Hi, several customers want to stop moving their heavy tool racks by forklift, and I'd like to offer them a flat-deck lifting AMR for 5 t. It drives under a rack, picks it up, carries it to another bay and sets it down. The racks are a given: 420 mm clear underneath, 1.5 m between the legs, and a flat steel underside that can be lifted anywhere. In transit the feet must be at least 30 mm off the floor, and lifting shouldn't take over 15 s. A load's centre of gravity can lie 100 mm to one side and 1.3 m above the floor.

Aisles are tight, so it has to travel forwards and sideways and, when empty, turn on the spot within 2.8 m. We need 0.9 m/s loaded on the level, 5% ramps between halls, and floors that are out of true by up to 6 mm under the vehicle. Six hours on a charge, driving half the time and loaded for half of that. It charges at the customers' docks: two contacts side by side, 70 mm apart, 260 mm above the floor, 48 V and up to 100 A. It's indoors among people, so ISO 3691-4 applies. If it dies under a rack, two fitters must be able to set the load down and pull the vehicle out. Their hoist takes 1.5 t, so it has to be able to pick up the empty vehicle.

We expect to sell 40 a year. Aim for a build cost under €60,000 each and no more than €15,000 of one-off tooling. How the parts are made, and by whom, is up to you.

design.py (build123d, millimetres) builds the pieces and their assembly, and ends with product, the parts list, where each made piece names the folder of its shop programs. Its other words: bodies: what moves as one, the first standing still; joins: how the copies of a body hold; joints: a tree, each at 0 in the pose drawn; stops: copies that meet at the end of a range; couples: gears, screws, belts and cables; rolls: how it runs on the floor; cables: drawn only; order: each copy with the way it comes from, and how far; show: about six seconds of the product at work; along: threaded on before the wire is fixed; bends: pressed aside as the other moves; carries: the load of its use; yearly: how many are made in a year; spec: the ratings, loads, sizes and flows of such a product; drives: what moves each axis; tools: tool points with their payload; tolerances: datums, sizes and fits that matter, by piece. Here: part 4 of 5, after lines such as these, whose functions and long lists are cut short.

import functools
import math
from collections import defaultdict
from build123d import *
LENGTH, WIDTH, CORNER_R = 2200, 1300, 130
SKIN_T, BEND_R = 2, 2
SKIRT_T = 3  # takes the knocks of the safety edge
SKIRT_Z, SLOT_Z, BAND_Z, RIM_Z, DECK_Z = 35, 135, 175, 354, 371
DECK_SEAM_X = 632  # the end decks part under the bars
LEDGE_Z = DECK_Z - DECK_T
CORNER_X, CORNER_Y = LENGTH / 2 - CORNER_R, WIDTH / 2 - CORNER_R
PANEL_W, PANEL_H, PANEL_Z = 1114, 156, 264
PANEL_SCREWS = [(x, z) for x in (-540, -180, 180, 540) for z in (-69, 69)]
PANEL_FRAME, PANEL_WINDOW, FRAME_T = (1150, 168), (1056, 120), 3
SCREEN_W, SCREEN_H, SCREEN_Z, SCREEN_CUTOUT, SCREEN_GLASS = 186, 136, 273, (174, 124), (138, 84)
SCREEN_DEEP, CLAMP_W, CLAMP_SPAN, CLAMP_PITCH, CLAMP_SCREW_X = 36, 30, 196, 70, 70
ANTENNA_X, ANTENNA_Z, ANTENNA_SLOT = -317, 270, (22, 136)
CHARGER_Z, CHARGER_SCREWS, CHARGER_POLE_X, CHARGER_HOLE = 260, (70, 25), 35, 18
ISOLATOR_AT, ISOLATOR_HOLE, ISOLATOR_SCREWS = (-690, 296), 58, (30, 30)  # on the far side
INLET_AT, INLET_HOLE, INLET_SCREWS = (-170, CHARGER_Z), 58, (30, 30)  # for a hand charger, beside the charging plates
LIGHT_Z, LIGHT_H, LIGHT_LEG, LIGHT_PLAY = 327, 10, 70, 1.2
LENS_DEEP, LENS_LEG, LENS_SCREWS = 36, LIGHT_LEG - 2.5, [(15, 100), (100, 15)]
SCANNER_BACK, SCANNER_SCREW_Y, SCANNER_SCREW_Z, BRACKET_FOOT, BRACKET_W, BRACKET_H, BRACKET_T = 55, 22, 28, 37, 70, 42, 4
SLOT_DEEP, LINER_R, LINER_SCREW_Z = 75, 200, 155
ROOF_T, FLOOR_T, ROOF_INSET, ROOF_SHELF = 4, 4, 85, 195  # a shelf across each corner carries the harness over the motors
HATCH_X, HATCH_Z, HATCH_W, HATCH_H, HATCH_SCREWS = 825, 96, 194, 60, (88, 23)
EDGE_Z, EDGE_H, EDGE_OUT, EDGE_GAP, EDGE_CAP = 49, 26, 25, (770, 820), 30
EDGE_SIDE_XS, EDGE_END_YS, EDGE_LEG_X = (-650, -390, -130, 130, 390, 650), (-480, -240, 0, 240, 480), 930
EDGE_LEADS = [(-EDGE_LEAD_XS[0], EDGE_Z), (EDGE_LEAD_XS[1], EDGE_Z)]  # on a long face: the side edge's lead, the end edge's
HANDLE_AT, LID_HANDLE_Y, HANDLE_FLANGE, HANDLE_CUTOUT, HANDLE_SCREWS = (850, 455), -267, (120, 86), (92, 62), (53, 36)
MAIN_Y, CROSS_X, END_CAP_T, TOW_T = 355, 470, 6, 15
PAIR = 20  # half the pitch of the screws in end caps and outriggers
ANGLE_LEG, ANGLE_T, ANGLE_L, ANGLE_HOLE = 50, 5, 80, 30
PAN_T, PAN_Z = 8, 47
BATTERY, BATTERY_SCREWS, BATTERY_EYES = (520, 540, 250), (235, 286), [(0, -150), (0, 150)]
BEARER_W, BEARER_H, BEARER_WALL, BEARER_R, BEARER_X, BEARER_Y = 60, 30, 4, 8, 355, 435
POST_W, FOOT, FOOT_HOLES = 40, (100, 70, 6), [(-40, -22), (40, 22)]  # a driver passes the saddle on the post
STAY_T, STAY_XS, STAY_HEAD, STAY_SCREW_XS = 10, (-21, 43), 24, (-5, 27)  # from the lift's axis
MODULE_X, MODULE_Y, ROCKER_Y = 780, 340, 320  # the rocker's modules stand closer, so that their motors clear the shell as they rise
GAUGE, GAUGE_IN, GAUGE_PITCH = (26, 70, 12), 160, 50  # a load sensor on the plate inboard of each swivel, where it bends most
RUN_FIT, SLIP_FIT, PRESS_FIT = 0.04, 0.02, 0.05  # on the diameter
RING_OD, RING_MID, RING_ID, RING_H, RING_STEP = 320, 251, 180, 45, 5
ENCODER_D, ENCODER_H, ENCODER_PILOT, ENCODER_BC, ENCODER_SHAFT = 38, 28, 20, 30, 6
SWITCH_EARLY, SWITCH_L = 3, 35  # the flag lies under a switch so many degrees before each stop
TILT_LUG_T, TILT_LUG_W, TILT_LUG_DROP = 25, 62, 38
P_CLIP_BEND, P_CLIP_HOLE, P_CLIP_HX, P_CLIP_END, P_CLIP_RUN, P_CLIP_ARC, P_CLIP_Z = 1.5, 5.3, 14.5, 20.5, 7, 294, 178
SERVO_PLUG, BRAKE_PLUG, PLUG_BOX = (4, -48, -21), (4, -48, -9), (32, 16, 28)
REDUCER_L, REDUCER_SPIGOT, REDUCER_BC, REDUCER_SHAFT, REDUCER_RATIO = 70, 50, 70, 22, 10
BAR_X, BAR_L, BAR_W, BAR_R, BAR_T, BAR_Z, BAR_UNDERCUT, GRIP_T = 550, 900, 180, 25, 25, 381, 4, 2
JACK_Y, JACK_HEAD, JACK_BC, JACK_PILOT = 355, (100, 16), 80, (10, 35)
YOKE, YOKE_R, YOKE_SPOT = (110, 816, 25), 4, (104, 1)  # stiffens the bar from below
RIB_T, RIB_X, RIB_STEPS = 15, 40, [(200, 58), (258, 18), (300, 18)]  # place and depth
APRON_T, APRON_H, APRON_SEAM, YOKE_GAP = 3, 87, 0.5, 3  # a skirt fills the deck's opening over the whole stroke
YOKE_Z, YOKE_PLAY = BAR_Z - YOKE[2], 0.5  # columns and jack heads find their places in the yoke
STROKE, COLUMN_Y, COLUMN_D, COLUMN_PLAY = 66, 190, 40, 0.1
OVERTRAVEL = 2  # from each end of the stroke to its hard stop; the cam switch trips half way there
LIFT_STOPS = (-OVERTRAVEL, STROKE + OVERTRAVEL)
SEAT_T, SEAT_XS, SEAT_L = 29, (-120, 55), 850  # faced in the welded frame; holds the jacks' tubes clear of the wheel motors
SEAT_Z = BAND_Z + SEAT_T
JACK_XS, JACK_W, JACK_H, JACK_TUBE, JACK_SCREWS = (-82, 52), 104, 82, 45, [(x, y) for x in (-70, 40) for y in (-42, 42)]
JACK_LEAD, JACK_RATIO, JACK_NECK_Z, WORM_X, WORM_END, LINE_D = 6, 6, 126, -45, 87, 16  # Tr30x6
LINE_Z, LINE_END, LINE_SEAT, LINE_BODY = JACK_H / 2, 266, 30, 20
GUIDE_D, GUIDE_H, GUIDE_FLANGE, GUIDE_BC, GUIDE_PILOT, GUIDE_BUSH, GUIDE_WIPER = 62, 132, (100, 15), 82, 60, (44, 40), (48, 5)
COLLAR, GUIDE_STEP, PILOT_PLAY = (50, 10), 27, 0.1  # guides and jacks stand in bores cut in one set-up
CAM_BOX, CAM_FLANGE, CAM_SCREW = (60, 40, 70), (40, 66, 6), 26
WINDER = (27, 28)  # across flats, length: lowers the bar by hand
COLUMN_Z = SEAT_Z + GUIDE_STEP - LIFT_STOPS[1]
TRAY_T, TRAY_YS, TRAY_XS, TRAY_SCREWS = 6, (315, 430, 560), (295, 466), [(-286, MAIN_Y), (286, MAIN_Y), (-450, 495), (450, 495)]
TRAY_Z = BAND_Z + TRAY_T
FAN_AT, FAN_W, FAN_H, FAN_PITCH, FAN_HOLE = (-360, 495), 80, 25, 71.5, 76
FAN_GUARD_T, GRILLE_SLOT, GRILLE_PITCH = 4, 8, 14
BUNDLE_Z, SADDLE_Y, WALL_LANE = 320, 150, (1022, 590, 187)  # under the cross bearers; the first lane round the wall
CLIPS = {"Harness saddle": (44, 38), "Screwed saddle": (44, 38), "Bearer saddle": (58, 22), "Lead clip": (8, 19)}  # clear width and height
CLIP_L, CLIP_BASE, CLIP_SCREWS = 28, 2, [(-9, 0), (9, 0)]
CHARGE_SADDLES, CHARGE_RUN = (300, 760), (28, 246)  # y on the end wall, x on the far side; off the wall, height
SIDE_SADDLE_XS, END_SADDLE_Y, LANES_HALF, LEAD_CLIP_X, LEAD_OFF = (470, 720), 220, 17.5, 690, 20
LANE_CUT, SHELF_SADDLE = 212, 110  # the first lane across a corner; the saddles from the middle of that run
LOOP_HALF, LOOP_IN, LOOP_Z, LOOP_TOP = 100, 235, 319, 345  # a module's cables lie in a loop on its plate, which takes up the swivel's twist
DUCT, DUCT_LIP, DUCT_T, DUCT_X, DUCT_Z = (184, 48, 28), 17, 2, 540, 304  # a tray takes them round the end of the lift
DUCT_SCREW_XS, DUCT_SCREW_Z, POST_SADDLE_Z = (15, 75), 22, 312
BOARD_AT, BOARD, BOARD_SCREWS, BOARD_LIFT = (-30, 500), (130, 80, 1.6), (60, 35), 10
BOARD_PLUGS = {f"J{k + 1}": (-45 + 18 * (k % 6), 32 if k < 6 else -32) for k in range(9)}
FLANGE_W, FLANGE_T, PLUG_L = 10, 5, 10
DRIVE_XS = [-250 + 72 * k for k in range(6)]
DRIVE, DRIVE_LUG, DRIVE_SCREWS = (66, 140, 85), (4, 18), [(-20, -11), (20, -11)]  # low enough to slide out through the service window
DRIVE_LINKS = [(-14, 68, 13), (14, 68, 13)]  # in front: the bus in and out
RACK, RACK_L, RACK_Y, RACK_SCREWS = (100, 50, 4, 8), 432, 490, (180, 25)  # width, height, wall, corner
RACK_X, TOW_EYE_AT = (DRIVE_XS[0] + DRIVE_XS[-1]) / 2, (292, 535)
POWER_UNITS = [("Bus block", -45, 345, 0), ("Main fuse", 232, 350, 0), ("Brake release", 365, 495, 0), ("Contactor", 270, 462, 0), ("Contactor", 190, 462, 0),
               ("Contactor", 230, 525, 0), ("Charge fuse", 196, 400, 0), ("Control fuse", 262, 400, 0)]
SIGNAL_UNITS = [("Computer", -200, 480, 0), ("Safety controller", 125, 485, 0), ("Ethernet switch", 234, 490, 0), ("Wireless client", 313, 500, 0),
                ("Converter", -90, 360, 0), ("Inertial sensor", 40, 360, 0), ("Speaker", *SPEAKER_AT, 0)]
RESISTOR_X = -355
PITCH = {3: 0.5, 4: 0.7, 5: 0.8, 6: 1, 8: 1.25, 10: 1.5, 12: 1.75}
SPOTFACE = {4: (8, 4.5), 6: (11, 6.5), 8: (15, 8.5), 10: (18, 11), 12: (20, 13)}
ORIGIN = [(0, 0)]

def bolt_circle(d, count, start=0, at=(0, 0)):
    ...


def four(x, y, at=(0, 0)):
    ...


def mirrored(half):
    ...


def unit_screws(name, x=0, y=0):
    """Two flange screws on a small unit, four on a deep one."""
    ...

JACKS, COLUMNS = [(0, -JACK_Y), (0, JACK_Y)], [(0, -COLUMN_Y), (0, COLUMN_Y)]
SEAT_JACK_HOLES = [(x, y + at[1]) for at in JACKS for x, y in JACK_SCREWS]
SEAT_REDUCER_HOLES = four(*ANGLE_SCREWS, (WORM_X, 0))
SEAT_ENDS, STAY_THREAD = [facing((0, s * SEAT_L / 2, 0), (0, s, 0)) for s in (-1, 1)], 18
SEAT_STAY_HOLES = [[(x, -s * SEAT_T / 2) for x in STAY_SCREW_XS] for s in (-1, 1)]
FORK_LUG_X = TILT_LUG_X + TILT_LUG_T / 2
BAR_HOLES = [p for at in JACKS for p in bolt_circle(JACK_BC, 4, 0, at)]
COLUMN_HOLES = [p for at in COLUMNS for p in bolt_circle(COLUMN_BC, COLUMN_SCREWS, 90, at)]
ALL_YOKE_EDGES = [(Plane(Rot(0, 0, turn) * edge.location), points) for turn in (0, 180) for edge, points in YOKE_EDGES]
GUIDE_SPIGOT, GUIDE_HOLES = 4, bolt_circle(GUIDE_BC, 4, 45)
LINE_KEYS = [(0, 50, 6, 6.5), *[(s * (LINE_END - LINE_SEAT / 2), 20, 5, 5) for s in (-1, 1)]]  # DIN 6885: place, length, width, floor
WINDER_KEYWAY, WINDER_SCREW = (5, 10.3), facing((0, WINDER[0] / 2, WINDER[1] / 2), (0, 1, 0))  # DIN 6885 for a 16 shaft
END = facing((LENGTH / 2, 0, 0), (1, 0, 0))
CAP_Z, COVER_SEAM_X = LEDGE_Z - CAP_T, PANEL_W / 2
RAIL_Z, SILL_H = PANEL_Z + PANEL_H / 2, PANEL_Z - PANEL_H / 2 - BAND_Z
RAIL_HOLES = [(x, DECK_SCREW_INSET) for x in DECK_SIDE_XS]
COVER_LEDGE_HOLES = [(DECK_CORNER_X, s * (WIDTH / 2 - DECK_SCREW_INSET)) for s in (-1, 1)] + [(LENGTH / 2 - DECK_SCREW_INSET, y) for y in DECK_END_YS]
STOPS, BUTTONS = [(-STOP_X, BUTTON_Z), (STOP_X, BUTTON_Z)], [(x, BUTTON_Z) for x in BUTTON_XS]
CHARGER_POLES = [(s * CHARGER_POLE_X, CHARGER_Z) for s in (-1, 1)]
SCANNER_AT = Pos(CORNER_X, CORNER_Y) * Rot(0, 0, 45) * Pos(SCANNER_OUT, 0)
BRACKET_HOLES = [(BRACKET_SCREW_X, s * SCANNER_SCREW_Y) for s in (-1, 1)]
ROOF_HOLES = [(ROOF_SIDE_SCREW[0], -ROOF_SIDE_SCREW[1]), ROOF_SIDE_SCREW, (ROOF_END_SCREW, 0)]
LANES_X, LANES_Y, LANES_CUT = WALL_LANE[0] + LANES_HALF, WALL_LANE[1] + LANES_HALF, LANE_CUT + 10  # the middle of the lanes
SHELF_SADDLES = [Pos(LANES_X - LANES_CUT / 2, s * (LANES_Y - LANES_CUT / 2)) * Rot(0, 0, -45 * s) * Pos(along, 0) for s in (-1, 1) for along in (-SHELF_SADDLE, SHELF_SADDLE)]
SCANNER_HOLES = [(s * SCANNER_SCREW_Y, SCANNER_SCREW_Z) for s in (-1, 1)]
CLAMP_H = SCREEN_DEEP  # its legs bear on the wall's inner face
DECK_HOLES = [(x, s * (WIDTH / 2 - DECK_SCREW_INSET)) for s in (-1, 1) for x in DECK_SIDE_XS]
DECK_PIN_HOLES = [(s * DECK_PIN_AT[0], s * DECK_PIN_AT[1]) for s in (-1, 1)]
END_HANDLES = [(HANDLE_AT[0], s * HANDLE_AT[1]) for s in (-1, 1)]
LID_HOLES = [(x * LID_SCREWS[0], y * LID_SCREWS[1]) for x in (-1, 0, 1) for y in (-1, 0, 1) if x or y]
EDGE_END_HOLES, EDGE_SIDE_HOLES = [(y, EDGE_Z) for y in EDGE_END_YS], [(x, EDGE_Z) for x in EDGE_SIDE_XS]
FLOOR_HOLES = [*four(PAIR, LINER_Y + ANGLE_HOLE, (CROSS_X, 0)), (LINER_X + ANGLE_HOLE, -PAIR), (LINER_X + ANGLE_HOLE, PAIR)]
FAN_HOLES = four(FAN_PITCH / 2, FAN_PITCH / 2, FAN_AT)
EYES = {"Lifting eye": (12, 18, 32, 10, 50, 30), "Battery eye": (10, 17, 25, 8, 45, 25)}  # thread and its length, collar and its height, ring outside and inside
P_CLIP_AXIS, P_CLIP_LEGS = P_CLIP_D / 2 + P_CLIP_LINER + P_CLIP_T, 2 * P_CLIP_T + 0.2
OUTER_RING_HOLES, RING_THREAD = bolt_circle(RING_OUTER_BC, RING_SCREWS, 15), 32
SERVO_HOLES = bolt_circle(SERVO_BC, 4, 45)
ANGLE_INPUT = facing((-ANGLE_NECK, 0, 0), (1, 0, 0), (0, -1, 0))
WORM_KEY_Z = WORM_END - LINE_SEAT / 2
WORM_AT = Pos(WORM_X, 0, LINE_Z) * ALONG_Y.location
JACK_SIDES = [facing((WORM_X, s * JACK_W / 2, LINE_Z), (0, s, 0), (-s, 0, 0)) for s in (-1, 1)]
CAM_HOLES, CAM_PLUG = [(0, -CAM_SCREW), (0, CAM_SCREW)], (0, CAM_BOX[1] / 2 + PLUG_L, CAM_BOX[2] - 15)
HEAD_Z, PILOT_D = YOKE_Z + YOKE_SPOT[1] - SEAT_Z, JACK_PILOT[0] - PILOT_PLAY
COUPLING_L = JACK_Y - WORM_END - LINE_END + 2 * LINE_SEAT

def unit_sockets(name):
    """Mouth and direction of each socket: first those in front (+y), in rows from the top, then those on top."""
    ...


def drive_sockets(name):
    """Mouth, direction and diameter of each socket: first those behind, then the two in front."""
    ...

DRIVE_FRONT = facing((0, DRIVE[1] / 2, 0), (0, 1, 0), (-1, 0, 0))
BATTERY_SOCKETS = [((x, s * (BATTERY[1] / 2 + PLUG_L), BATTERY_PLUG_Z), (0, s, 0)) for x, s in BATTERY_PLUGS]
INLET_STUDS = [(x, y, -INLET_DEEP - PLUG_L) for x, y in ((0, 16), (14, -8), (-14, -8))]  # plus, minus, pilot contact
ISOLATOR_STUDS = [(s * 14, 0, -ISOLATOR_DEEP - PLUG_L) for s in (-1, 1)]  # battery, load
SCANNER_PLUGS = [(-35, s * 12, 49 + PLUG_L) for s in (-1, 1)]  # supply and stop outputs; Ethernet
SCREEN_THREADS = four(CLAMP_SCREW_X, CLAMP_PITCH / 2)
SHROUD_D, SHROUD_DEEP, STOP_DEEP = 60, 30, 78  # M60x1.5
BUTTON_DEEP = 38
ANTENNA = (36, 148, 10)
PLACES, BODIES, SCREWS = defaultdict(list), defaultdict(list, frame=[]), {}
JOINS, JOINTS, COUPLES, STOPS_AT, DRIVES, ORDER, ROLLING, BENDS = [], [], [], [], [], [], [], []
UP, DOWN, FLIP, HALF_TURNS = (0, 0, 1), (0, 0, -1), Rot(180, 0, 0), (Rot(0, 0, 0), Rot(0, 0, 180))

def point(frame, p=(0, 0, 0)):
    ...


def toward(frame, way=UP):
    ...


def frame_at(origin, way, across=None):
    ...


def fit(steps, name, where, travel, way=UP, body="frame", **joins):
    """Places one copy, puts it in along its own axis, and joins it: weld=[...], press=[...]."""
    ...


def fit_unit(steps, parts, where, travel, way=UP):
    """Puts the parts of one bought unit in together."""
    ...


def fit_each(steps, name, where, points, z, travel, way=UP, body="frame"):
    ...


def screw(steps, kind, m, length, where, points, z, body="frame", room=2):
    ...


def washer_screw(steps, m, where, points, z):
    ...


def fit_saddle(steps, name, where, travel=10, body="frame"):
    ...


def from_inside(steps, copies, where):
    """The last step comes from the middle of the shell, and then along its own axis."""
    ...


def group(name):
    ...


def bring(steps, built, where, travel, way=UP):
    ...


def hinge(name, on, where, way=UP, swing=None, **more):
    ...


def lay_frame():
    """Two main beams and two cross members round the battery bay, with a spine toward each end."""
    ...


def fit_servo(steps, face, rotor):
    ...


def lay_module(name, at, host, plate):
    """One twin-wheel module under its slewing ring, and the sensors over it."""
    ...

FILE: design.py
def lay_lift(name, at):
    """Guides and the line of reducer, shaft and two jacks on one seat, under their yoke. Returns what goes on after the deck."""
    bar, line, rotor = (f"{part} {name}" for part in ("lift", "lift shaft", "lift rotor"))
    seat, housings, butts, collars = at * Pos(0, 0, SEAT_Z), [], [], []
    for k, p in enumerate(COLUMNS):
        guide, foot = group(f"guide {name} {k + 1}"), seat * Pos(*p) * Rot(0, 0, -math.copysign(90, p[1]))
        housings.append(housing := fit(guide["steps"], "Guide housing", foot, 0))
        fit(guide["steps"], "Guide bush", foot * Pos(0, 0, GUIDE_STEP), 90, DOWN, press=[housing])
        fit(guide["steps"], "Guide bush", foot * Pos(0, 0, GUIDE_H - GUIDE_WIPER[1] - GUIDE_BUSH[1]), 50, press=[housing])
        fit(guide["steps"], "Column wiper", foot * Pos(0, 0, GUIDE_H - GUIDE_WIPER[1]), 10, press=[housing])
        butts.append(foot * Pos(0, 0, COLUMN_Z - SEAT_Z))
        bring(ORDER, guide, foot, 50)
        screw(ORDER, "Cap", 8, 35, foot, GUIDE_HOLES, GUIDE_FLANGE[1])
    built, box, axis = group(f"lift line {name}"), seat * Pos(WORM_X, 0, LINE_Z), seat * WORM_AT
    steps, face = built["steps"], box * ANGLE_INPUT.location
    _, sun, hollow = fit_unit(steps, [("Angle reducer case", box), ("Angle reducer input", face, rotor), ("Angle reducer output", axis, line)], box, 0)
    servo = fit_servo(steps, face, ("frame", rotor))
    keyed, key_at = group(line), lambda z, floor: axis * frame_at((floor, 0, z), (1, 0, 0), UP)
    shaft = fit(keyed["steps"], "Lift shaft", axis, 0, UP, line)
    for z, _, width, floor in LINE_KEYS:
        fit(keyed["steps"], "Reducer key" if width == 6 else "Coupling key", key_at(z, floor), 10, UP, line)
    bring(steps, keyed, axis, 330)
    jacks = []
    for k, (_, y) in enumerate(JACKS):
        s, nut = math.copysign(1, y), f"jack nut {name} {k + 1}"
        coupling = fit(steps, "Coupling", axis * Pos(0, 0, s * (LINE_END - LINE_SEAT + COUPLING_L / 2)), 50, (0, 0, s), line, clamp=[shaft])
        jack, base = group(f"jack {name} {k + 1}"), seat * Pos(0, y)
        housing, spindle, wheel, worm = fit_unit(jack["steps"], [("Jack housing", base), ("Jack screw", base, bar), ("Jack nut", base * Pos(0, 0, LINE_Z), nut), ("Jack worm", base * WORM_AT, line)], base, 0)
        fit(jack["steps"], "Coupling key", key_at(y - s * WORM_KEY_Z, LINE_KEYS[1][3]), 10, UP, line)
        fit(jack["steps"], "Coupling key", key_at(y + s * WORM_KEY_Z, LINE_KEYS[1][3]), 10, UP, line)
        side = base * JACK_SIDES[k].location
        if point(base)[1] < 0:  # the near jack is wound by hand; the one beside the drives carries the limit switch
            fit(jack["steps"], "Winding nut", hub := side * Rot(0, 0, 90) * Pos(0, 0, WORM_END - LINE_SEAT - JACK_W / 2), 35, UP, line)
            screw(jack["steps"], "Set", 5, 5, hub * WINDER_SCREW.location, ORIGIN, (LINE_D - SLIP_FIT - WINDER[0]) / 2 + 5, line)
        else:
            fit_unit(jack["steps"], [("Cam switch", side), ("Cam switch hub", side * Rot(0, 0, 90), line)], side, 45)
            screw(jack["steps"], "Cap", 5, 14, side, CAM_HOLES, CAM_FLANGE[2])
        bring(steps, jack, axis, 50, (0, 0, s))
        JOINS.append([coupling, worm, "clamp"])
        hinge(nut, "frame", base)
        COUPLES.append({"follows": nut, "drive": bar, "ratio": -360 / JACK_LEAD, "between": [wheel, spindle], "unit": True})
        jacks.append((housing, spindle, wheel, worm, nut))
    bring(ORDER, built, at, 200)
    screw(ORDER, "Cap", 10, 100, seat, SEAT_JACK_HOLES, JACK_H)
    screw(ORDER, "Cap", 8, 100, seat, SEAT_REDUCER_HOLES, JACK_H)
    for butt in butts:
        fit(ORDER, "Guide column", butt, 180, UP, bar)
        collars.append(fit(ORDER, "Stop collar", butt * FLIP, 140, UP, bar))
        screw(ORDER, "Flush", 12, 30, butt * FLIP, ORIGIN, COLLAR[1], bar, room=110)
    for end, points in zip(SEAT_ENDS, SEAT_STAY_HOLES):
        side = at * Pos(0, 0, BAND_Z) * end.location
        fit(ORDER, "Deck stay", at * Pos(0, end.origin.Y + STAY_T * (end.origin.Y > 0), BAND_Z) * Plane.XZ.location, 20, (0, 0, -end.z_dir.Y))
        screw(ORDER, "Cap", 10, 25, side, points, STAY_T)
    yoke, level = group(f"yoke {name}"), at * Pos(0, 0, YOKE_Z)
    plate = fit(yoke["steps"], "Yoke plate", level, 0, UP, bar)
    for turn in HALF_TURNS:
        fit(yoke["steps"], "Yoke rib", level * turn * frame_at((RIB_X, 0, 0), (1, 0, 0)), 20, (0, -1, 0), bar, weld=[plate])
    for turn in HALF_TURNS:
        fit(yoke["steps"], "Yoke skirt", level * turn, 70, (1, 0, 0), bar)
    for edge, points in ALL_YOKE_EDGES:
        screw(yoke["steps"], "Flush", 3, 10, level * edge.location, points, APRON_T, bar)
    bring(ORDER, yoke, at, 80)
    screw(ORDER, "Cap", 8, 30, level, COLUMN_HOLES, YOKE[2] - SPOTFACE[8][1], bar)  # tightened with the columns standing free in their bushes
    later, built, under = [], group(bar), at * Pos(0, 0, BAR_Z)
    plate = fit(built["steps"], "Lift bar", under, 0, UP, bar)
    fit(built["steps"], "Grip pad", under * Pos(0, 0, BAR_T), 10, UP, bar, glue=[plate])
    bring(later, built, at, 40)
    screw(later, "Cap", 10, 50, under, BAR_HOLES, BAR_T - SPOTFACE[10][1], bar)
    JOINTS.append({"name": bar, "type": "slide", "on": "frame", "moves": bar, "at": point(under), "axis": list(UP), "range": list(LIFT_STOPS)})
    hinge(line, "frame", axis, toward(axis))
    hinge(rotor, "frame", face, toward(face))
    housing, spindle, wheel, worm, nut = jacks[0]
    COUPLES.extend([{"follows": line, "drive": nut, "ratio": JACK_RATIO, "between": [worm, wheel], "unit": True},
                    {"follows": rotor, "drive": line, "ratio": REDUCER_RATIO, "between": [sun, hollow], "unit": True}])
    STOPS_AT.extend([{"joint": bar, "at": LIFT_STOPS[0], "between": [spindle, housing]}, {"joint": bar, "at": LIFT_STOPS[1], "between": [collars[0], housings[0]]}])
    DRIVES.append({"joint": bar, "by": servo, "rated": 32000, "peak": 40000, "speed": 5, "brake": True})  # 2.4 N m x 10 x 0.9, 1 mm a turn, jacks 0.24; the drive limits the peak
    return later


TRAYS = {"Power tray": HALF_TURNS[0] * Pos(0, 0, TRAY_Z), "Signal tray": HALF_TURNS[1] * Pos(0, 0, TRAY_Z)}
BATTERY_AT, BOARD_FRAME = Pos(0, 0, PAN_Z + PAN_T), TRAYS["Signal tray"] * Pos(*BOARD_AT, BOARD_LIFT)


def lay_electrics():
    for (name, top), units in zip(TRAYS.items(), (POWER_UNITS, SIGNAL_UNITS)):
        tray = group(name.lower())
        fit(tray["steps"], name, top * Pos(0, 0, -TRAY_T), 0)
        for unit, x, y, turn in units:
            fit(tray["steps"], unit, top * Pos(x, y) * Rot(0, 0, turn), 20)
            screw(tray["steps"], "Cap", 4, 10, top, unit_screws(unit, x, y), FLANGE_T)
        fit(tray["steps"], "Fan", top * Pos(*FAN_AT), 30)
        fit(tray["steps"], "Fan guard", top * Pos(*FAN_AT, FAN_H), 10)
        screw(tray["steps"], "Cap", 4, 35, top, FAN_HOLES, FAN_H + FAN_GUARD_T)
        if units is POWER_UNITS:
            fit(tray["steps"], "Drive rack", rack := top * Pos(RACK_X, RACK_Y, RACK[1] / 2), 20)
            screw(tray["steps"], "Cap", 6, 12, rack * FLIP, four(*RACK_SCREWS), RACK[1] / 2 + TRAY_T)
            fit(tray["steps"], "Tow eye", top * Pos(*TOW_EYE_AT), 20)
        else:
            fit_each(tray["steps"], "Board spacer", BOARD_FRAME, four(*BOARD_SCREWS), -BOARD_LIFT, 20)
            fit(tray["steps"], "IO board", BOARD_FRAME, 20)
            screw(tray["steps"], "Cap", 3, 16, BOARD_FRAME, four(*BOARD_SCREWS), BOARD[2])
        bring(ORDER, tray, top, 200)
        screw(ORDER, "Cap", 6, 14, top, TRAY_SCREWS, 0)
    fit(ORDER, "Brake resistor", BATTERY_AT * Pos(RESISTOR_X, 0), 60)
    ORDER[-1] = {"put": ORDER[-1]["put"], "path": [[0, 0, 2], [150, 0, 0], [0, 0, 320]]}
    screw(ORDER, "Cap", 4, 10, BATTERY_AT, unit_screws("Brake resistor", RESISTOR_X), FLANGE_T)
    pack = group("battery")
    fit(pack["steps"], "Battery", BATTERY_AT, 0)
    fit_each(pack["steps"], "Battery eye", BATTERY_AT, BATTERY_EYES, BATTERY[2], 20)
    bring(ORDER, pack, BATTERY_AT, 330)
    screw(ORDER, "Cap", 8, 16, BATTERY_AT, four(*BATTERY_SCREWS), 8)
    for at in LIFTS.values():
        for s in (-1, 1):
            fit(ORDER, "Cable tray", tray := at * Pos(DUCT_X - BAR_X, s * (SEAT_L / 2 + STAY_T), DUCT_Z) * HALF_TURNS[s < 0], 20, (0, 1, 0))
            screw(ORDER, "Button", 4, 8, tray * frame_at((0, 0, DUCT_SCREW_Z), (0, 1, 0)), [(s * x, 0) for x in DUCT_SCREW_XS], DUCT_T)


def lay_drives():
    """They go in and come out through the far service window."""
    for k, x in enumerate(DRIVE_XS):
        at = Pos(x, RACK_Y + RACK[0] / 2 + DRIVE_LUG[0] - DRIVE[1] / 2, TRAY_Z + RACK[1])
        fit(ORDER, "Lift drive" if k in (2, 3) else "Wheel drive", at, 280, (0, 1, 0))
        screw(ORDER, "Cap", 4, 10, at * DRIVE_FRONT.location, DRIVE_SCREWS, 0)


def lay_bearers():
    built, z = group("deck bearers"), LEDGE_Z - BEARER_H / 2
    steps = built["steps"]
    first = fit(steps, "Cross bearer", Pos(BEARER_X, 0, z) * Rot(0, 0, 90), 0)
    longs = [fit(steps, "Long bearer", turn * Pos(0, -BEARER_Y, z), 50, weld=[first]) for turn in HALF_TURNS]
    second = fit(steps, "Cross bearer", Pos(-BEARER_X, 0, z) * Rot(0, 0, -90), 50, weld=longs)
    for x, y in four(BEARER_X, MAIN_Y):
        post = fit(steps, "Deck post", Pos(x, y, BAND_Z + FOOT[2]) * HALF_TURNS[x > 0] * Rot(0, -90, 0), 30, (-1, 0, 0), weld=[first if x > 0 else second])
        fit(steps, "Post foot", Pos(x, y, BAND_Z), 30, DOWN, weld=[post])
    for x, y in four(BEARER_X, SADDLE_Y):
        fit_saddle(steps, "Bearer saddle", Pos(x, y, LEDGE_Z - BEARER_H) * Rot(0, 0, 90) * FLIP)
    for x, y in four(BEARER_X + POST_W / 2, MAIN_Y):
        fit_saddle(steps, "Screwed saddle", frame_at((x, y, POST_SADDLE_Z), (x, 0, 0)))
    bring(ORDER, built, Pos(), 220)
    screw(ORDER, "Cap", 6, 14, Pos(), [(x + dx, y + dy) for x, y in four(BEARER_X, MAIN_Y) for dx, dy in FOOT_HOLES], BAND_Z + FOOT[2])

WALLS = {"near": Pos(0, -WIDTH / 2), "rear": Pos(LENGTH / 2, 0) * Rot(0, 0, 90), "far": Pos(0, WIDTH / 2) * Rot(0, 0, 180), "front": Pos(-LENGTH / 2, 0) * Rot(0, 0, -90)}
FACES = {name: at * Plane.XZ.location for name, at in WALLS.items()}  # z points outward, y up
LONG_FACES = [FACES["near"], FACES["far"]]
CORNERS = [Pos(sx * CORNER_X, sy * CORNER_Y) * Rot(0, 0, turn) for sx, sy, turn in ((1, -1, -90), (1, 1, 0), (-1, 1, 90), (-1, -1, 180))]
SCANNERS = [turn * Pos(0, 0, BAND_Z + ROOF_T) * SCANNER_AT for turn in HALF_TURNS]


def lay_lower_shell():
    built = group("lower shell")
    steps, floors, sides = built["steps"], [], []
    for turn in HALF_TURNS:
        floors.append(fit(steps, "Slot floor", turn * Pos(0, 0, SLOT_Z - FLOOR_T), 20, weld=floors[:]))
    ends = [fit(steps, "End skirt", turn, 420, (1, 0, 0), weld=[floor]) for turn, floor in zip(HALF_TURNS, floors)]
    for face in LONG_FACES:
        sides.append(side := fit(steps, "Side skirt", face * Pos(0, 0, -SKIRT_T), 30, weld=ends + floors))
        for s in (-1, 1):
            at = face * Pos(s * HATCH_X, HATCH_Z, -SKIRT_T - FRAME_T)
            fit(steps, "Hatch frame", at, 30, DOWN, weld=[ends[point(at)[0] < 0], side])
    for face, side in zip(LONG_FACES, sides):
        for x, z in EDGE_LEADS:
            fit(steps, "Lead grommet", at := face * Pos(x, z, -SKIRT_T) * FLIP, 10, press=[ends[point(at)[0] < 0]])
            fit(steps, "Lead clip", face * Pos(math.copysign(LEAD_CLIP_X, x), z, -SKIRT_T) * FLIP, 10, glue=[side])
    for turn, face, wall in zip(HALF_TURNS, LONG_FACES, ("near", "far")):
        fit(steps, "End safety edge", turn, 320, (1, 0, 0))
        screw(steps, "Button", 5, 12, turn * END.location * FLIP, [(y, -z) for y, z in EDGE_END_HOLES], SKIRT_T)
        fit(steps, "Side safety edge", WALLS[wall], 40, (0, -1, 0))
    for face in LONG_FACES:
        screw(steps, "Button", 5, 12, face * FLIP, [(x, -EDGE_Z) for x in (-EDGE_LEG_X, *EDGE_SIDE_XS, EDGE_LEG_X)], SKIRT_T)
        for s in (-1, 1):
            fit(steps, "Skirt hatch", at := face * Pos(s * HATCH_X, HATCH_Z, -SKIRT_T), 40)
            screw(steps, "Flush", 3, 6, at, four(*HATCH_SCREWS), SKIRT_T)
    bring(ORDER, built, Pos(), 380)
    for turn in HALF_TURNS:
        washer_screw(ORDER, 6, turn * Pos(0, 0, SLOT_Z) * FLIP, FLOOR_HOLES, FLOOR_T + ANGLE_T)
    for turn, face in zip(HALF_TURNS, LONG_FACES):
        fit(ORDER, "End liner", turn * Pos(0, 0, LINER_SCREW_Z), 680, (1, 0, 0))
        screw(ORDER, "Button", 4, 8, turn * END.location, [(s * PAIR, LINER_SCREW_Z) for s in (-1, 1)], -SLOT_DEEP)
        fit(ORDER, "Side liner", face * Pos(0, LINER_SCREW_Z, -SLOT_DEEP - SKIN_T), 110)
    for face in LONG_FACES:
        screw(ORDER, "Button", 4, 8, face, [(s * CROSS_X + t * PAIR, LINER_SCREW_Z) for s in (-1, 1) for t in (-1, 1)], -SLOT_DEEP)


def lay_upper_shell():
    built = group("upper shell")
    steps, roofs, ledge = built["steps"], [], Pos(0, 0, LEDGE_Z - SKIN_T) * FLIP

    def cage_nuts(at, sheet, points):
        for x, y in points:
            cage, _ = unit = fit_unit(steps, [("Nut cage", under := at * ledge * Pos(x, -y)), ("Floating nut", under)], under, 10)
            from_inside(steps, unit, under)
            JOINS.append([cage, sheet, "weld"])  # tacked, before coating

    for turn in HALF_TURNS:
        roofs.append(fit(steps, "Slot roof", turn * Pos(0, 0, BAND_Z), 20, weld=roofs[:]))
    covers = [fit(steps, name, turn, 560, (1, 0, 0), weld=[roof]) for name, turn, roof in zip(("Charging cover", "Screen cover"), HALF_TURNS, roofs)]
    for k, at in enumerate(CORNERS):
        fit(steps, "Corner cap", at * Pos(0, 0, CAP_Z), 30, weld=[covers[k // 2]])
    for side in ("near", "far"):
        frame = fit(steps, "Panel frame", FACES[side] * Pos(0, PANEL_Z, -SKIN_T - FRAME_T), 100, DOWN, weld=covers)
        fit(steps, "Panel sill", FACES[side] * Pos(0, BAND_Z + SILL_H / 2, -SKIN_T), 20, weld=[frame, *roofs])
        cage_nuts(WALLS[side], fit(steps, "Side rail", WALLS[side], 40, weld=[*covers, frame]), RAIL_HOLES)
    for turn, cover in zip(HALF_TURNS, covers):
        cage_nuts(turn, cover, COVER_LEDGE_HOLES)
    for turn, roof in zip(HALF_TURNS, roofs):
        for at in SHELF_SADDLES:
            from_inside(steps, [fit(steps, "Screwed saddle", at := turn * Pos(0, 0, BAND_Z + ROOF_T) * at, 10)], at)
            screw(steps, "Button", 4, 8, at, CLIP_SCREWS, CLIP_BASE)
        on_sides = [Pos(x, s * LANES_Y) * HALF_TURNS[s < 0] for s in (-1, 1) for x in SIDE_SADDLE_XS]
        for at in on_sides + [Pos(LANES_X, s * END_SADDLE_Y) * Rot(0, 0, -90) for s in (-1, 1)]:
            saddle = fit(steps, "Harness saddle", at := turn * Pos(0, 0, BAND_Z + ROOF_T) * at, 10, glue=[roof])
            steps[-1] = {"put": [saddle], "path": [[0, 0, 10], toward(at, (0, -120, 0))]}
    for k, at in enumerate(CORNERS):
        light, under = group(f"light {k + 1}"), at * Pos(0, 0, LIGHT_Z - LIGHT_H / 2)
        lens = fit(light["steps"], "Light lens", under, 0)
        fit(light["steps"], "LED strip", under * Pos(0, 0, 1), 20, (-1, -1, 0), glue=[lens])
        bring(steps, light, at, 90, (-1, -1, 0))
        fit_each(steps, "Lens spacer", under, LENS_SCREWS, LIGHT_H, 70, (-1, -1, 0))
        screw(steps, "Flush", 4, 50, at, LENS_SCREWS, LEDGE_Z)
        fit_each(steps, "Lens nut", under * FLIP, [(x, -y) for x, y in LENS_SCREWS], 0, 10)
    for k, at in enumerate(SCANNERS):
        scanner = group(f"scanner {k + 1}")
        fit(scanner["steps"], "Scanner", at, 0)
        fit(scanner["steps"], "Scanner bracket", at, 20, (-1, 0, 0))
        screw(scanner["steps"], "Cap", 5, 10, at * frame_at((0, 0, 0), (-1, 0, 0), (0, -1, 0)), SCANNER_HOLES, SCANNER_BACK + BRACKET_T)
        steps.extend([scanner, {"put": ["@" + scanner["group"]], "path": [[0, 0, 45], toward(at, (-220, 0, 0))]}])
        screw(steps, "Cap", 4, 8, at, BRACKET_HOLES, BRACKET_T)
    for face in LONG_FACES:
        for p in STOPS:
            fit_unit(steps, [("Stop button", at := face * Pos(*p)), ("Stop button head", at)], at, 90)
            fit(steps, "Stop button nut", at * Pos(0, 0, -SKIN_T) * FLIP, 90)
    for name, p in zip(("Mode button", "Reset button", "Power button"), BUTTONS):
        fit(steps, name, at := FACES["near"] * Pos(*p), 50)
        fit(steps, "Button nut", at * Pos(0, 0, -SKIN_T) * FLIP, 50)
    case, glass = fit_unit(steps, [("Touchscreen", at := FACES["front"] * Pos(0, SCREEN_Z)), ("Screen glass", at * Pos(0, 0, 2))], at, 60)
    JOINS.append([glass, case, "glue"])
    fit_each(steps, "Screen clamp", back := at * Pos(0, 0, -SKIN_T) * FLIP, [(0, s * CLAMP_PITCH / 2) for s in (-1, 1)], 0, 60)
    screw(steps, "Cap", 4, 10, back, SCREEN_THREADS, CLAMP_H)
    for name, wall in zip(("rear", "front"), covers):
        fit(steps, "Antenna", FACES[name] * Pos(ANTENNA_X, ANTENNA_Z, -SKIN_T), 80, DOWN, glue=[wall])
    at = FACES["rear"] * Pos(0, CHARGER_Z)
    fit_unit(steps, [("Charging block", at), *[("Charging plate", at * Pos(x, 0)) for x, _ in CHARGER_POLES]], at, 40)
    screw(steps, "Cap", 5, 10, at * FLIP, four(*CHARGER_SCREWS), SKIN_T, room=100)
    fit(steps, "Charge inlet", at := FACES["rear"] * Pos(*INLET_AT), 60)
    screw(steps, "Cap", 5, 10, at * FLIP, four(*INLET_SCREWS), SKIN_T, room=100)
    fit(steps, "Isolator", at := FACES["far"] * Pos(*ISOLATOR_AT), 80)
    screw(steps, "Cap", 5, 10, at * FLIP, four(*ISOLATOR_SCREWS), SKIN_T, room=100)
    for at in (FACES["rear"] * Pos(CHARGE_SADDLES[0], CHARGE_RUN[1]), FACES["far"] * Pos(-CHARGE_SADDLES[1], CHARGE_RUN[1])):
        fit(steps, "Harness saddle", at * Pos(0, 0, -SKIN_T) * FLIP, 120, glue=[covers[0]])
    bring(ORDER, built, Pos(), 260)
    for turn in HALF_TURNS:
        washer_screw(ORDER, 8, turn, ROOF_HOLES, BAND_Z + ROOF_T)


def lay_panels():
    for face in LONG_FACES:
        fit(ORDER, "Service panel", at := face * Pos(0, PANEL_Z, -SKIN_T), 20)
        screw(ORDER, "Flush", 3, 6, at, PANEL_SCREWS, SKIN_T)


def lay_deck():
    top, sheet, middle = Pos(0, 0, DECK_Z), Pos(0, 0, LEDGE_Z), group("deck")
    deck = fit(middle["steps"], "Deck", sheet, 0)
    for turn in HALF_TURNS:
        fit(middle["steps"], "End bearer", turn * sheet * Pos(DECK_SEAM_X, 0, -BEARER_H / 2) * Rot(0, 0, 90), 10, DOWN, weld=[deck])
    for p in DECK_PIN_HOLES:
        fit(middle["steps"], "Deck pin", top * Pos(*p) * FLIP, 10, weld=[deck])
    bring(ORDER, middle, sheet, 40)
    screw(ORDER, "Flush", 4, 10, top, DECK_HOLES, 0)
    ends = [("End deck", turn, [Pos(*p) * Rot(0, 0, 90) for p in END_HANDLES], COVER_LEDGE_HOLES) for turn in HALF_TURNS]
    for name, turn, handles, points in [*ends, ("Deck hatch", Pos(), [Pos(0, LID_HANDLE_Y)], LID_HOLES)]:
        fit(ORDER, name, turn * sheet, 40)
        screw(ORDER, "Flush", 4, 10, turn * top, points, 0)
        for at in handles:
            fit(ORDER, "Deck handle", turn * top * at, 30)
            screw(ORDER, "Flush", 3, 6, turn * top * at, four(*HANDLE_SCREWS), 2)


# The screen end is the front; left is the near side.
MODULES = {f"{end} {side}": (Pos(sx * MODULE_X, sy * y) * HALF_TURNS[sy < 0], host)
           for end, sx, y, host in (("front", -1, MODULE_Y, "frame"), ("rear", 1, ROCKER_Y, "rocker")) for side, sy in (("near", -1), ("far", 1))}
LIFTS = {"front": HALF_TURNS[1] * Pos(BAR_X, 0), "rear": HALF_TURNS[0] * Pos(BAR_X, 0)}
PLATES = lay_frame()
for module_name, (module_at, module_host) in MODULES.items():
    lay_module(module_name, module_at, module_host, PLATES[module_host])
BAR_STEPS = [step for lift in LIFTS.items() for step in lay_lift(*lift)]
lay_electrics()
lay_bearers()
lay_lower_shell()
lay_upper_shell()
lay_drives()
lay_panels()
lay_deck()
ORDER.extend(BAR_STEPS)


# ---------------------------------------------------------------- Harness

CABLES = []
HEAVY, MOTOR, BRAKES, LEAD, THIN = 11, 11, 6, 5, 4  # 35 mm2 single or 2 x 6 mm2; hybrid motor cable; 2 x 1.5 mm2; shielded signal cable; sensor lead
MOTOR_LANE, BRAKE_LANE, SENSOR_LANES, SENSOR_RISE = 5.8, 14.3, (-9, -3, 3, 9), 8  # in a module's bundle, from its middle
ROW, POST_TURN, BEARER_LANES = (280, 322), 300, (329, 339, 365)  # where the row behind the drives begins; under a cross bearer: control feed, lift motor, module


def mouth(frame, p=(0, 0, 0), way=UP):
    return Vector(point(frame, p)), Vector(toward(frame, way))


def stub(end, length):
    return end[0] + end[1] * length


def wire(d, colour, start, corners, end, bodies=(), bent_as=None):
    """Straight runs between the corners, bent at a little over three diameters: its own, or those of the cable that it is tied to.
    bodies: what carries the start and the points after it."""
    path, through = [start[0], *map(Vector, corners), end[0]], []
    carried = lambda k: bodies[k] if k < len(bodies) else "frame"
    mark = lambda k, p, way: through.append([carried(k), [round(v, 1) for v in p], [round(v, 3) for v in way]])
    mark(0, path[0], (path[1] - path[0]).normalized())
    for k, (a, b, c) in enumerate(zip(path, path[1:], path[2:]), 1):
        come, go = (b - a).normalized(), (c - b).normalized()
        thick = bent_as if bent_as and min((b - a).length, (c - b).length) > 6.4 * bent_as else d
        tangent = max(3.2 * thick * math.tan(math.radians(come.get_angle(go)) / 2), d)
        if (b - come * tangent - Vector(through[-1][1])).dot(come) > 2:
            mark(k, b - come * tangent, come)
        if k < len(path) - 2 or (c - b).length > tangent + 2:
            mark(k, b + go * tangent, go)
    mark(len(path), path[-1], (path[-1] - path[-2]).normalized())
    CABLES.append({"d": d, "finish": f"{colour} rubber", "through": through})


def arch(d, colour, a, b, z):
    """From one upright socket over to another."""
    wire(d, colour, a, [(a[0].X, a[0].Y, z), (b[0].X, b[0].Y, z)], b)


def loop(a, b, reach, colour="green"):
    """Between two sockets that face the same wall."""
    wire(LEAD, colour, a, [stub(a, reach), stub(b, reach)], b)


LANES = iter(range(36))


def round_the_wall(d, colour, a, lead_in, b, lead_out):
    """Takes the next free lane on the slot roof, under the service windows, the shorter way round."""
    lane = next(LANES)
    out, up = lane % 6, lane // 6
    x, y, z, cut = WALL_LANE[0] + 7 * out, WALL_LANE[1] + 7 * out, WALL_LANE[2] + 6 * up, LANE_CUT + 4 * out
    ring = [Vector(*p, z) for p in mirrored([(x - cut, -y), (x, cut - y), (x, y - cut), (x - cut, y)])]
    steps = [(p, q, (q - p).length) for p, q in zip(ring, ring[1:] + ring[:1])]
    marks = [sum(s[2] for s in steps[:k]) for k in range(len(steps))]
    total = marks[-1] + steps[-1][2]
    along = lambda p, step: min(max((p - step[0]).dot(step[1] - step[0]) / step[2], 0), step[2])

    def spot(s):
        k = max(i for i, m in enumerate(marks) if m <= s % total)
        return steps[k][0] + (steps[k][1] - steps[k][0]) * ((s % total - marks[k]) / steps[k][2])

    def nearest(p):
        return min((m + along(p, step) for m, step in zip(marks, steps)), key=lambda s: (spot(s) - p).length)

    first, last = nearest(Vector(lead_in[-1])), nearest(Vector(lead_out[-1]))
    way = 1 if (last - first) % total < total / 2 else -1
    span, merge = way * (last - first) % total, 70
    passed = sorted(s for m in marks if merge + 25 < (s := way * (m - first) % total) < span - merge - 25)
    run = [merge, *passed, span - merge] if span > 3 * merge else []
    wire(d, colour, a, [*lead_in, *[spot(first + way * s) for s in run], *lead_out[::-1]], b)


def sockets(name, copy=0):
    return [mouth(PLACES[name][copy], p, way) for p, way in unit_sockets(name)]


def abreast(line, aside, up=0):
    """A way that runs beside another, to its left."""
    line = [Vector(p) for p in line]
    lefts = [Vector(a.Y - b.Y, b.X - a.X).normalized() for a, b in zip(line, line[1:])]
    mitres = [lefts[0], *[(a + b) / (1 + a.dot(b)) for a, b in zip(lefts, lefts[1:])], lefts[-1]]
    return [p + m * aside + Vector(0, 0, up) for p, m in zip(line, mitres)]


def under_bearer(sx, lane, start):
    """Along a cross bearer to the row behind the drives; the way over the battery stays free."""
    return [(sx * lane, start, BUNDLE_Z), (sx * lane, 225, BUNDLE_Z), (sx * ROW[0], ROW[1], BUNDLE_Z)]


POST_LANE = BEARER_X + POST_W / 2 + CLIP_BASE + CLIPS["Screwed saddle"][1] / 2 + 1
DUCT_LANE, DUCT_MOUTH = SEAT_L / 2 + STAY_T + DUCT[1] / 2, DUCT_X + DUCT[0] / 2


def module_way(x, y):
    """The middle of a module's bundle: the loop on its plate, then through the tray and the saddle on the deck post to the drives."""
    sx, sy = math.copysign(1, x), math.copysign(1, y)
    slack = [(0, 0, LOOP_TOP), (LOOP_HALF, 0, LOOP_TOP - 8), (LOOP_HALF, -GAUGE_IN / 2, LOOP_Z), (LOOP_HALF, -LOOP_IN, LOOP_Z), (-LOOP_HALF, -LOOP_IN, LOOP_Z), (-LOOP_HALF, DUCT_LANE - abs(y), LOOP_Z)]
    duct = [(DUCT_MOUTH - 10, DUCT_LANE), (POST_LANE, DUCT_LANE), (POST_LANE, POST_TURN)]
    on = under_bearer(sx, BEARER_LANES[2], -225) if y < 0 else [(sx * (ROW[0] + 45), POST_TURN, POST_SADDLE_Z), (sx * ROW[0], ROW[1], POST_SADDLE_Z - 8)]
    return [(x + sx * u, y + sy * v, z) for u, v, z in slack], [*[(sx * u, sy * v, POST_SADDLE_Z) for u, v in duct], *on]


def into_drive(way, socket):
    """On from the row's beginning to a socket behind a drive."""
    *way, row = map(Vector, way)
    far = abs(socket[0].X - row.X) > 75
    return [*way, *[row] * far, (socket[0].X, row.Y, socket[0].Z if socket[0].Z > POST_SADDLE_Z - 20 else row.Z), *[stub(socket, 25)] * (socket[0].Z <= POST_SADDLE_Z - 20)]


def lay_harness():
    drives = [[mouth(PLACES[name][k], p, way) for p, way, _ in drive_sockets(name)]
              for name, k in (("Wheel drive", 0), ("Wheel drive", 1), ("Lift drive", 0), ("Lift drive", 1), ("Wheel drive", 2), ("Wheel drive", 3))]
    bus, fuse, release, converter, computer, safety, switch, radio = (sockets(n) for n in ("Bus block", "Main fuse", "Brake release", "Converter", "Computer", "Safety controller", "Ethernet switch", "Wireless client"))
    charge_fuse, control_fuse = sockets("Charge fuse"), sockets("Control fuse")
    first, second, charging = (sockets("Contactor", k) for k in range(3))
    board = {name: mouth(BOARD_FRAME, (*p, BOARD[2])) for name, p in BOARD_PLUGS.items()}
    plus, minus, data, on_off = (mouth(BATTERY_AT, *socket) for socket in BATTERY_SOCKETS)
    isolator = [mouth(PLACES["Isolator"][0], p, DOWN) for p in ISOLATOR_STUDS]
    button = lambda name, x=0: mouth(PLACES[name][0], (x, 0, -BUTTON_DEEP), DOWN)
    outward = lambda end, z: [(end[0].X, end[0].Y, z), (end[0].X, math.copysign(578, end[0].Y), z)]

    # 48 V
    wire(HEAVY, "red", plus, [(plus[0].X, fuse[0][0].Y, plus[0].Z)], fuse[0])
    wire(HEAVY, "black", minus, [(minus[0].X, bus[7][0].Y, minus[0].Z)], bus[7])
    for pole, y, stud in zip(isolator, (530, 544), (fuse[1], first[1])):
        wire(HEAVY, "red", pole, [(pole[0].X, y, pole[0].Z), (440, y - 36, pole[0].Z - 10), (400, y - 100, pole[0].Z - 10), (stud[0].X, stud[0].Y, pole[0].Z - 10)], stud)
    for a, b, z in ((first[0], second[0], 292), (second[1], bus[6], 306), (first[1], charge_fuse[1], 310), (charge_fuse[0], charging[0], 322)):
        arch(HEAVY, "red", a, b, z)
    for stud, drive in zip(bus, drives):
        inlet = drive[-len(DRIVE_LINKS) - 1]
        wire(HEAVY, "orange", stud, [(stud[0].X, stud[0].Y, inlet[0].Z)], inlet)
    resistor = sockets("Brake resistor")[0]
    wire(HEAVY, "orange", bus[8], [(bus[8][0].X, bus[8][0].Y, 250), (-300, 295, 250), stub(resistor, 85)], resistor)
    arch(6, "red", first[1], control_fuse[1], 276)
    arch(6, "red", control_fuse[0], bus[11], 256)
    outlet, inlet = bus[9][0], converter[2][0]
    wire(6, "orange", bus[9], [(x, y, BUNDLE_Z + 10) for x, y in ((outlet.X, outlet.Y), (272, 312), (BEARER_LANES[0], 215), (BEARER_LANES[0], -215), (272, -312), (inlet.X, inlet.Y))], converter[2])
    poles = [mouth(at, (0, 0, -20), DOWN) for at in PLACES["Charging plate"]]
    end_x, side_y = LENGTH / 2 - CHARGE_RUN[0], WIDTH / 2 - CHARGE_RUN[0]
    inlet_plus, inlet_minus, pilot = (mouth(PLACES["Charge inlet"][0], p, DOWN) for p in INLET_STUDS)
    for pole, colour, rise, way, stud in ((poles[1], "red", 0, [(480, 560, 300)], charging[1]), (poles[0], "black", -12, [(500, 530, 268), (420, 420, 270), (300, 395, 282)], bus[10]),
                                          (inlet_plus, "red", 12, [(500, 548, 272), (410, 405, 258), (300, 425, 296)], charge_fuse[0])):
        z = CHARGE_RUN[1] + rise
        along = [(end_x, CHARGE_SADDLES[0] - 80, z), (end_x, CHARGE_SADDLES[0] + 100, z), (CHARGE_SADDLES[1] + 90, side_y, z), (630, side_y, z)]
        wire(HEAVY, colour, pole, [stub(pole, 50), *along, *way, (stud[0].X, stud[0].Y, max(way[-1][2], stud[0].Z + 40))], stud)
    wire(HEAVY, "black", inlet_minus, [stub(inlet_minus, 40), stub(poles[0], 66)], poles[0])

    # Modules: two motors and four sensors to each dual drive, two brakes to the brake release
    brakes = iter(enumerate(release[2:]))

    def to_release(way):
        k, socket = next(brakes)
        *way, row = map(Vector, way)
        x, z = ROW[0] + 12 + 6 * (k % 5), BUNDLE_Z + 6 + 6 * (k // 5)
        return [*way, row, *[(x, row.Y, z)] * (row.X < 0), (x, 420, z), (socket[0].X, socket[0].Y, z)], socket

    for k, ((name, (at, host)), drive) in enumerate(zip(MODULES.items(), (drives[1], drives[0], drives[4], drives[5]))):
        x, y, _ = point(at)
        loop_way, on = module_way(x, y)
        line, bodies = loop_way + on, [f"tilt {name}"] * 2 + [f"swivel {name}"] * 3 + [host] * len(loop_way)
        for side, turn in enumerate(HALF_TURNS):
            hand = -toward(at * turn, (0, 1, 0))[1] * math.copysign(1, x)
            for d, colour, outlet, lane, rise in ((MOTOR, "orange", SERVO_PLUG, MOTOR_LANE, -LEAD / 2), (LEAD, "brown", BRAKE_PLUG, BRAKE_LANE, MOTOR / 2)):
                plug, z = mouth(PLACES["Servo motor"][2 * k + side], outlet, (-1, 0, 0)), P_CLIP_Z + rise
                clipped = [point(at * turn, (FORK_LUG_X + along, -TILT_LUG_W / 2 - P_CLIP_AXIS, z)) for along in (22, -20)]
                way = [stub(plug, 16), *clipped, point(at * turn, (0, -lane, z)), *abreast(line, hand * lane)]
                way, socket = (into_drive(way, drive[side]), drive[side]) if d == MOTOR else to_release(way)
                wire(d, colour, plug, way, socket, bodies, MOTOR)
        ends = [mouth(PLACES["Limit switch"][2 * k + n], (0, 0, SWITCH_L)) for n in (0, 1)]
        ends += [mouth(PLACES["Swivel encoder"][k], (0, 0, ENCODER_H + 5)), mouth(PLACES["Load sensor"][k], (0, 0, GAUGE[2] + PLUG_L))]
        for end, lane, socket in zip(ends, SENSOR_LANES, drive[2:]):
            corner, *way = abreast(line, lane, SENSOR_RISE)[len(loop_way) - 1:]
            joined = Vector(corner.X, y + math.copysign(1, y) * 30, corner.Z)
            lead = [(end[0].X, end[0].Y, LOOP_TOP + 8), (corner.X, y - math.copysign(1, y) * 20, LOOP_TOP + 8), joined, corner]
            wire(THIN, "grey", end, into_drive(lead + way, socket), socket, [host] * 5, MOTOR)

    # Lifts
    for k, drive in enumerate(drives[2:4]):
        for d, colour, outlet, rise in ((MOTOR, "orange", SERVO_PLUG, 0), (LEAD, "brown", BRAKE_PLUG, SENSOR_RISE)):
            plug = mouth(PLACES["Servo motor"][8 + k], outlet, (-1, 0, 0))
            bend, sx = stub(plug, 45), math.copysign(1, plug[0].X)
            way = [bend, *[Vector(p) + Vector(0, 0, rise) for p in under_bearer(sx, BEARER_LANES[1], bend.Y)]]
            way, socket = (into_drive(way, drive[0]), drive[0]) if d == MOTOR else to_release(way)
            wire(d, colour, plug, way, socket, bent_as=MOTOR)
        end, z = mouth(PLACES["Cam switch"][k], CAM_PLUG, (0, 1, 0)), DUCT_Z - 6
        way = [(end[0].X, end[0].Y, z), (sx * POST_LANE, end[0].Y, z), (sx * POST_LANE, POST_TURN, z), (sx * ROW[0], ROW[1], z - 4)]
        wire(THIN, "grey", end, into_drive(way, drive[1]), drive[1])

    # From drive to drive, behind the service panel: CAN and the safety bus in one cable
    for a, b in zip(drives, drives[1:]):
        loop(a[-1], b[-2], 22, "violet")
    round_the_wall(BRAKES, "brown", converter[5], outward(converter[5], 298), release[0], outward(release[0], 272))
    round_the_wall(LEAD, "violet", drives[0][-2], [stub(drives[0][-2], 24)], safety[0], [stub(safety[0], 28)])
    round_the_wall(LEAD, "violet", drives[-1][-1], [stub(drives[-1][-1], 24)], computer[0], [stub(computer[0], 28)])

    # Two-channel stop circuit
    inputs = iter(safety[1:])
    guarded = lambda d, colour, end, lead: round_the_wall(d, colour, end, lead, socket := next(inputs), [stub(socket, 28)])
    for at in PLACES["Stop button"]:
        guarded(LEAD, "yellow", end := mouth(at, (0, 0, -STOP_DEEP), DOWN), [stub(end, 25), stub(end, 25) - Vector(0, 0, 45)])
    for face in LONG_FACES:
        for x, z in EDGE_LEADS:
            s = math.copysign(1, x)
            corners = (x, z, -LEAD_OFF), (s * 600, z, -LEAD_OFF), (s * 550, z, -100), (s * 550, 215, -100)
            guarded(THIN, "yellow", mouth(face, (x, z, 0), DOWN), [point(face, p) for p in corners])
    for at, port in zip(SCANNERS, switch[4:]):
        stops, scans = ((mouth(at, p), [point(at, (*p[:2], 84)), point(at, (-85, p[1], 84))]) for p in SCANNER_PLUGS)
        guarded(LEAD, "yellow", *stops)
        round_the_wall(LEAD, "green", *scans, port, [stub(port, 28)])
    for name in ("Mode button", "Reset button"):
        guarded(LEAD, "yellow", button(name), [stub(button(name), 25)])
    guarded(LEAD, "yellow", release[1], outward(release[1], 272))
    guarded(THIN, "yellow", pilot, [stub(pilot, 25)])
    guarded(THIN, "yellow", bus[12], [(bus[12][0].X, bus[12][0].Y, BUNDLE_Z + 6), *[(DRIVE_XS[0] + 36, y, z) for y, z in ((400, BUNDLE_Z + 6), (568, BUNDLE_Z + 6), (568, 204))]])
    for k, contactor in enumerate((first, second, charging)):
        guarded(THIN, "yellow", contactor[2], outward(contactor[2], 272 + 5 * k))
    loop(next(inputs), switch[0], 60)

    # 24 V and data
    for a, b, z in ((converter[0], computer[3], 276), (converter[1], board["J7"], 262), (converter[3], safety[-1], 315), (converter[4], switch[-1], 322),
                    (sockets("Inertial sensor")[0], computer[4], 284), (sockets("Speaker")[0], computer[5], 292)):
        arch(LEAD, "grey", a, b, z)
    wire(LEAD, "green", data, [stub(data, 24), stub(data, 24) + Vector(0, 0, 58), (data[0].X, -300, 333), (computer[6][0].X, computer[6][0].Y, 320)], computer[6])
    loop(computer[1], switch[1], 70)
    loop(radio[1], switch[2], 50)
    wire(LEAD, "green", computer[2], [stub(computer[2], 25), (board["J8"][0].X, -575, 250), (board["J8"][0].X, board["J8"][0].Y, 250)], board["J8"])
    end = mouth(PLACES["Touchscreen"][0], (0, 0, -SCREEN_DEEP - PLUG_L), DOWN)
    round_the_wall(LEAD, "green", end, [stub(end, 25)], switch[3], [stub(switch[3], 28)])
    for at, socket in zip(PLACES["Antenna"], radio[::2]):
        round_the_wall(THIN, "black", end := mouth(at, (0, -30, -ANTENNA[2]), DOWN), [stub(end, 45)], socket, [stub(socket, 28)])
    served = [(mouth(at, (*bolt_circle(2 * (CORNER_R - LENS_DEEP - 2), 1, 45)[0], 4), (-0.707, -0.707, 0)), 60) for at in PLACES["LED strip"]]
    served += [(mouth(at, (0, FAN_W / 2, FAN_H / 2), (0, 1, 0)), 40) for at in PLACES["Fan"]]
    served += [(button("Power button", 4), 25)]
    round_the_wall(THIN, "red", end := button("Power button", -4), [stub(end, 25)], on_off, [stub(on_off, 298)])
    for (end, reach), plug in zip(served, ("J1", "J2", "J3", "J4", "J5", "J6", "J9")):
        round_the_wall(THIN, "grey", end, [stub(end, reach)], board[plug], outward(board[plug], 225 if int(plug[1:]) < 7 else 240))


lay_harness()

# ---------------------------------------------------------------- Pieces

BLUE, BLACK, GREY, DECK_GREY = "#3f70b8 paint", "black paint", "dark grey paint", "#3c3c3e paint"
S235, S355, C45, ALLOY, GEAR_STEEL, ACETAL = ("mild steel S235", "structural steel S355", "steel C45", "alloy steel 42CrMo4", "case-hardening steel 16MnCr5", "acetal (POM)")


def made(material, finish, *names):
    return {name: {"folder": name.lower().replace(" ", "_"), "material": material, "finish": finish} for name in names}


def bought(what, material, finish, grams, *threads):
    return {"bought": what, "material": material, "finish": finish, "grams": grams, **({"threads": sum(threads, [])} if threads else {})}


def threads(points, m, z0, z1, plane=Plane.XY, pitch=None, male=False):
    return [{"male": male, "d": m, "pitch": pitch or PITCH[m], "from": point(plane.location, (x, y, z0)), "to": point(plane.location, (x, y, z1))} for x, y in points]


SERVO = "servo motor 48 V 750 W, 2.4 N m (7.2 peak), 3000 rpm, 80 flange, with safe absolute encoder and a 24 V spring brake on its own socket"
PLANETARY = "planetary gearbox 80, 10:1, 50 N m, keyed input 19, keyed output 22, sealed"
ANGLE_REDUCER = "right-angle gearbox 10:1, 60 N m, hollow output 20, keyed input 19"
JACK = f"worm gearbox jack 25 kN, 6:1, with lead screw Tr30x6 and flange head, stroke {STROKE + 2 * OVERTRAVEL}"
SLEWING = "four-point slewing ring bearing 180 x 320 x 45, sealed"
WHEEL_BEARING, NEEDLE_BEARING = "taper roller bearing 32007, 35 x 62 x 18", "needle roller bearing 16 x 22 x 16, greased"
ENCODER = "safety-rated multi-turn absolute encoder 38 mm, SIL 2, 24 V, shaft 6 with a 2 mm cross hole"
P_CLIP, CAGE_NUT_NAME = "P-clip 16 mm, band 12 wide, rubber-lined steel, M5", "weld-on floating cage nut M4, float 3.5"
TYRE = "press-on tyre 200 x 70, bore 160 H7, cast polyurethane 93 Shore A on a steel band, 1400 kg"
CAM_SWITCH = "geared cam limit switch, 75 turns, two settable cams, keyed hollow shaft 16"
STOP = "emergency stop button 40 mm head, twist release, 2 NC, in a sunk collar M60"
SCREEN, CHARGER = "touchscreen panel 7 inch, PoE 8 W, with bezel gasket", "charging contact block, 2 poles, 100 A"
RACE_STEEL = "bearing steel 100Cr6"
BUTTON_THREAD = threads(ORIGIN, 22, -20, 0, pitch=1, male=True)

PIECES = {
    **made(S355, GREY, "Main beam", "Cross member", "Spine", "Lift seat", "Module plate", "Rocker plate", "Bolster web", "Rocker web", "Rocker lug", "Swivel plate", "Tilt lug", "Stop post",
           "Yoke plate", "Yoke rib", "Tow plate"),
    **made(S235, GREY, "End cap", "Outrigger", "Battery floor", "Cross bearer", "Long bearer", "Deck post", "Post foot", "Deck stay"),
    **made(S235, "zinc steel", "Keeper", "Sensor plate", "Scanner bracket", "Screen clamp", "Cable tray", "Drive rack", "Yoke skirt"),
    **made(S355, "zinc steel", "Side plate"),
    **made(S355, "#b9bbbe nickel", "Lift bar"),
    **made(S235, BLUE, "Screen cover", "Charging cover", "Side rail", "Panel sill", "Corner cap", "Slot roof", "Panel frame", "Service panel",
           "End skirt", "Side skirt", "Slot floor", "Hatch frame", "Skirt hatch"),
    **made(S235, BLACK, "End liner", "Side liner"),
    **made(S235, DECK_GREY, "Deck", "End bearer", "End deck", "Deck hatch"),
    **made(C45, "blackened steel", "Axle block", "Wheel hub", "Guide housing", "Stop collar", "Lift shaft", "Winding nut"),
    **made(C45, "chrome", "Guide column"),
    **made(ALLOY, "ground steel", "Rocker pin", "Tilt pin", "Axle"),
    **made(GEAR_STEEL, "ground steel", "Pinion", "Idler", "Idler pin", "Wheel gear"),
    **made(ACETAL, "white plastic", "Swivel gear"),
    **made("brass C360", "brass", "Encoder pinion"),
    **made("aluminium 6061-T6", "aluminium", "Gear guard"),
    **made("rubber NBR", "black rubber", "Stop buffer"),
    **made("rubber NBR", "#444446 rubber", "Grip pad"),
    **made("acrylic", "#19d2f5 plastic", "Light lens"),
    **made("aluminium 5052-H32", "aluminium", "Power tray", "Signal tray"),
    **made("FR4", "green plastic", "IO board"),
    "Servo motor": bought(SERVO, "aluminium", BLACK, 2700),
    "Servo rotor": bought(SERVO, "steel", "steel", 800),
    "Planetary case": bought(PLANETARY, "steel", "aluminium", 1600, threads(bolt_circle(REDUCER_BC, 4, 45), 6, 0, -14), threads(SERVO_HOLES, 6, -REDUCER_L, 14 - REDUCER_L)),
    "Planetary input": bought(PLANETARY, "steel", "steel", 150),
    "Planetary output": bought(PLANETARY, "steel", "steel", 450),
    "Angle reducer case": bought(ANGLE_REDUCER, "aluminium", "aluminium", 3000, threads(SERVO_HOLES, 6, 0, 14, ANGLE_INPUT)),
    "Angle reducer input": bought(ANGLE_REDUCER, "steel", "steel", 150),
    "Angle reducer output": bought(ANGLE_REDUCER, "steel", "steel", 750),
    "Jack housing": bought(JACK, "cast iron", "#5b7f8f paint", 5500, *[threads(CAM_HOLES, 5, 0, -10, side) for side in JACK_SIDES]),
    "Jack screw": bought(JACK, "steel", "blackened steel", 2140, threads(bolt_circle(JACK_BC, 4), 10, HEAD_Z, HEAD_Z - JACK_HEAD[1])),
    "Jack nut": bought(JACK, "bronze", "bronze", 600),
    "Jack worm": bought(JACK, "steel", "ground steel", 450),
    "Cam switch": bought(CAM_SWITCH, "PA6-GF30", "yellow plastic", 260),
    "Cam switch hub": bought(CAM_SWITCH, "steel", "steel", 90),
    "Coupling": bought("jaw coupling 40 x 62, keyed clamp hubs 16, 35 N m", "aluminium", "aluminium", 200),
    "Slewing ring outer": bought(SLEWING, RACE_STEEL, "blackened steel", 8600, threads(OUTER_RING_HOLES, 12, RING_H, RING_H - RING_THREAD)),
    "Slewing ring inner": bought(SLEWING, RACE_STEEL, "blackened steel", 7000),
    "Tread": bought(TYRE, "polyurethane rubber", "#b5482a rubber", 750),
    "Tyre band": bought(TYRE, "steel", "steel", 1420),
    **{name: bought("swivel eye bolt M12, grade 10, 750 kg", "steel", "red paint", 180, threads(ORIGIN, 12, 0, -EYES["Lifting eye"][1], male=True)) for name in ("Lifting eye", "Tow eye")},
    "Battery eye": bought("forged lifting eye bolt M10, 230 kg", "steel", "zinc steel", 93, threads(ORIGIN, 10, 0, -EYES["Battery eye"][1], male=True)),
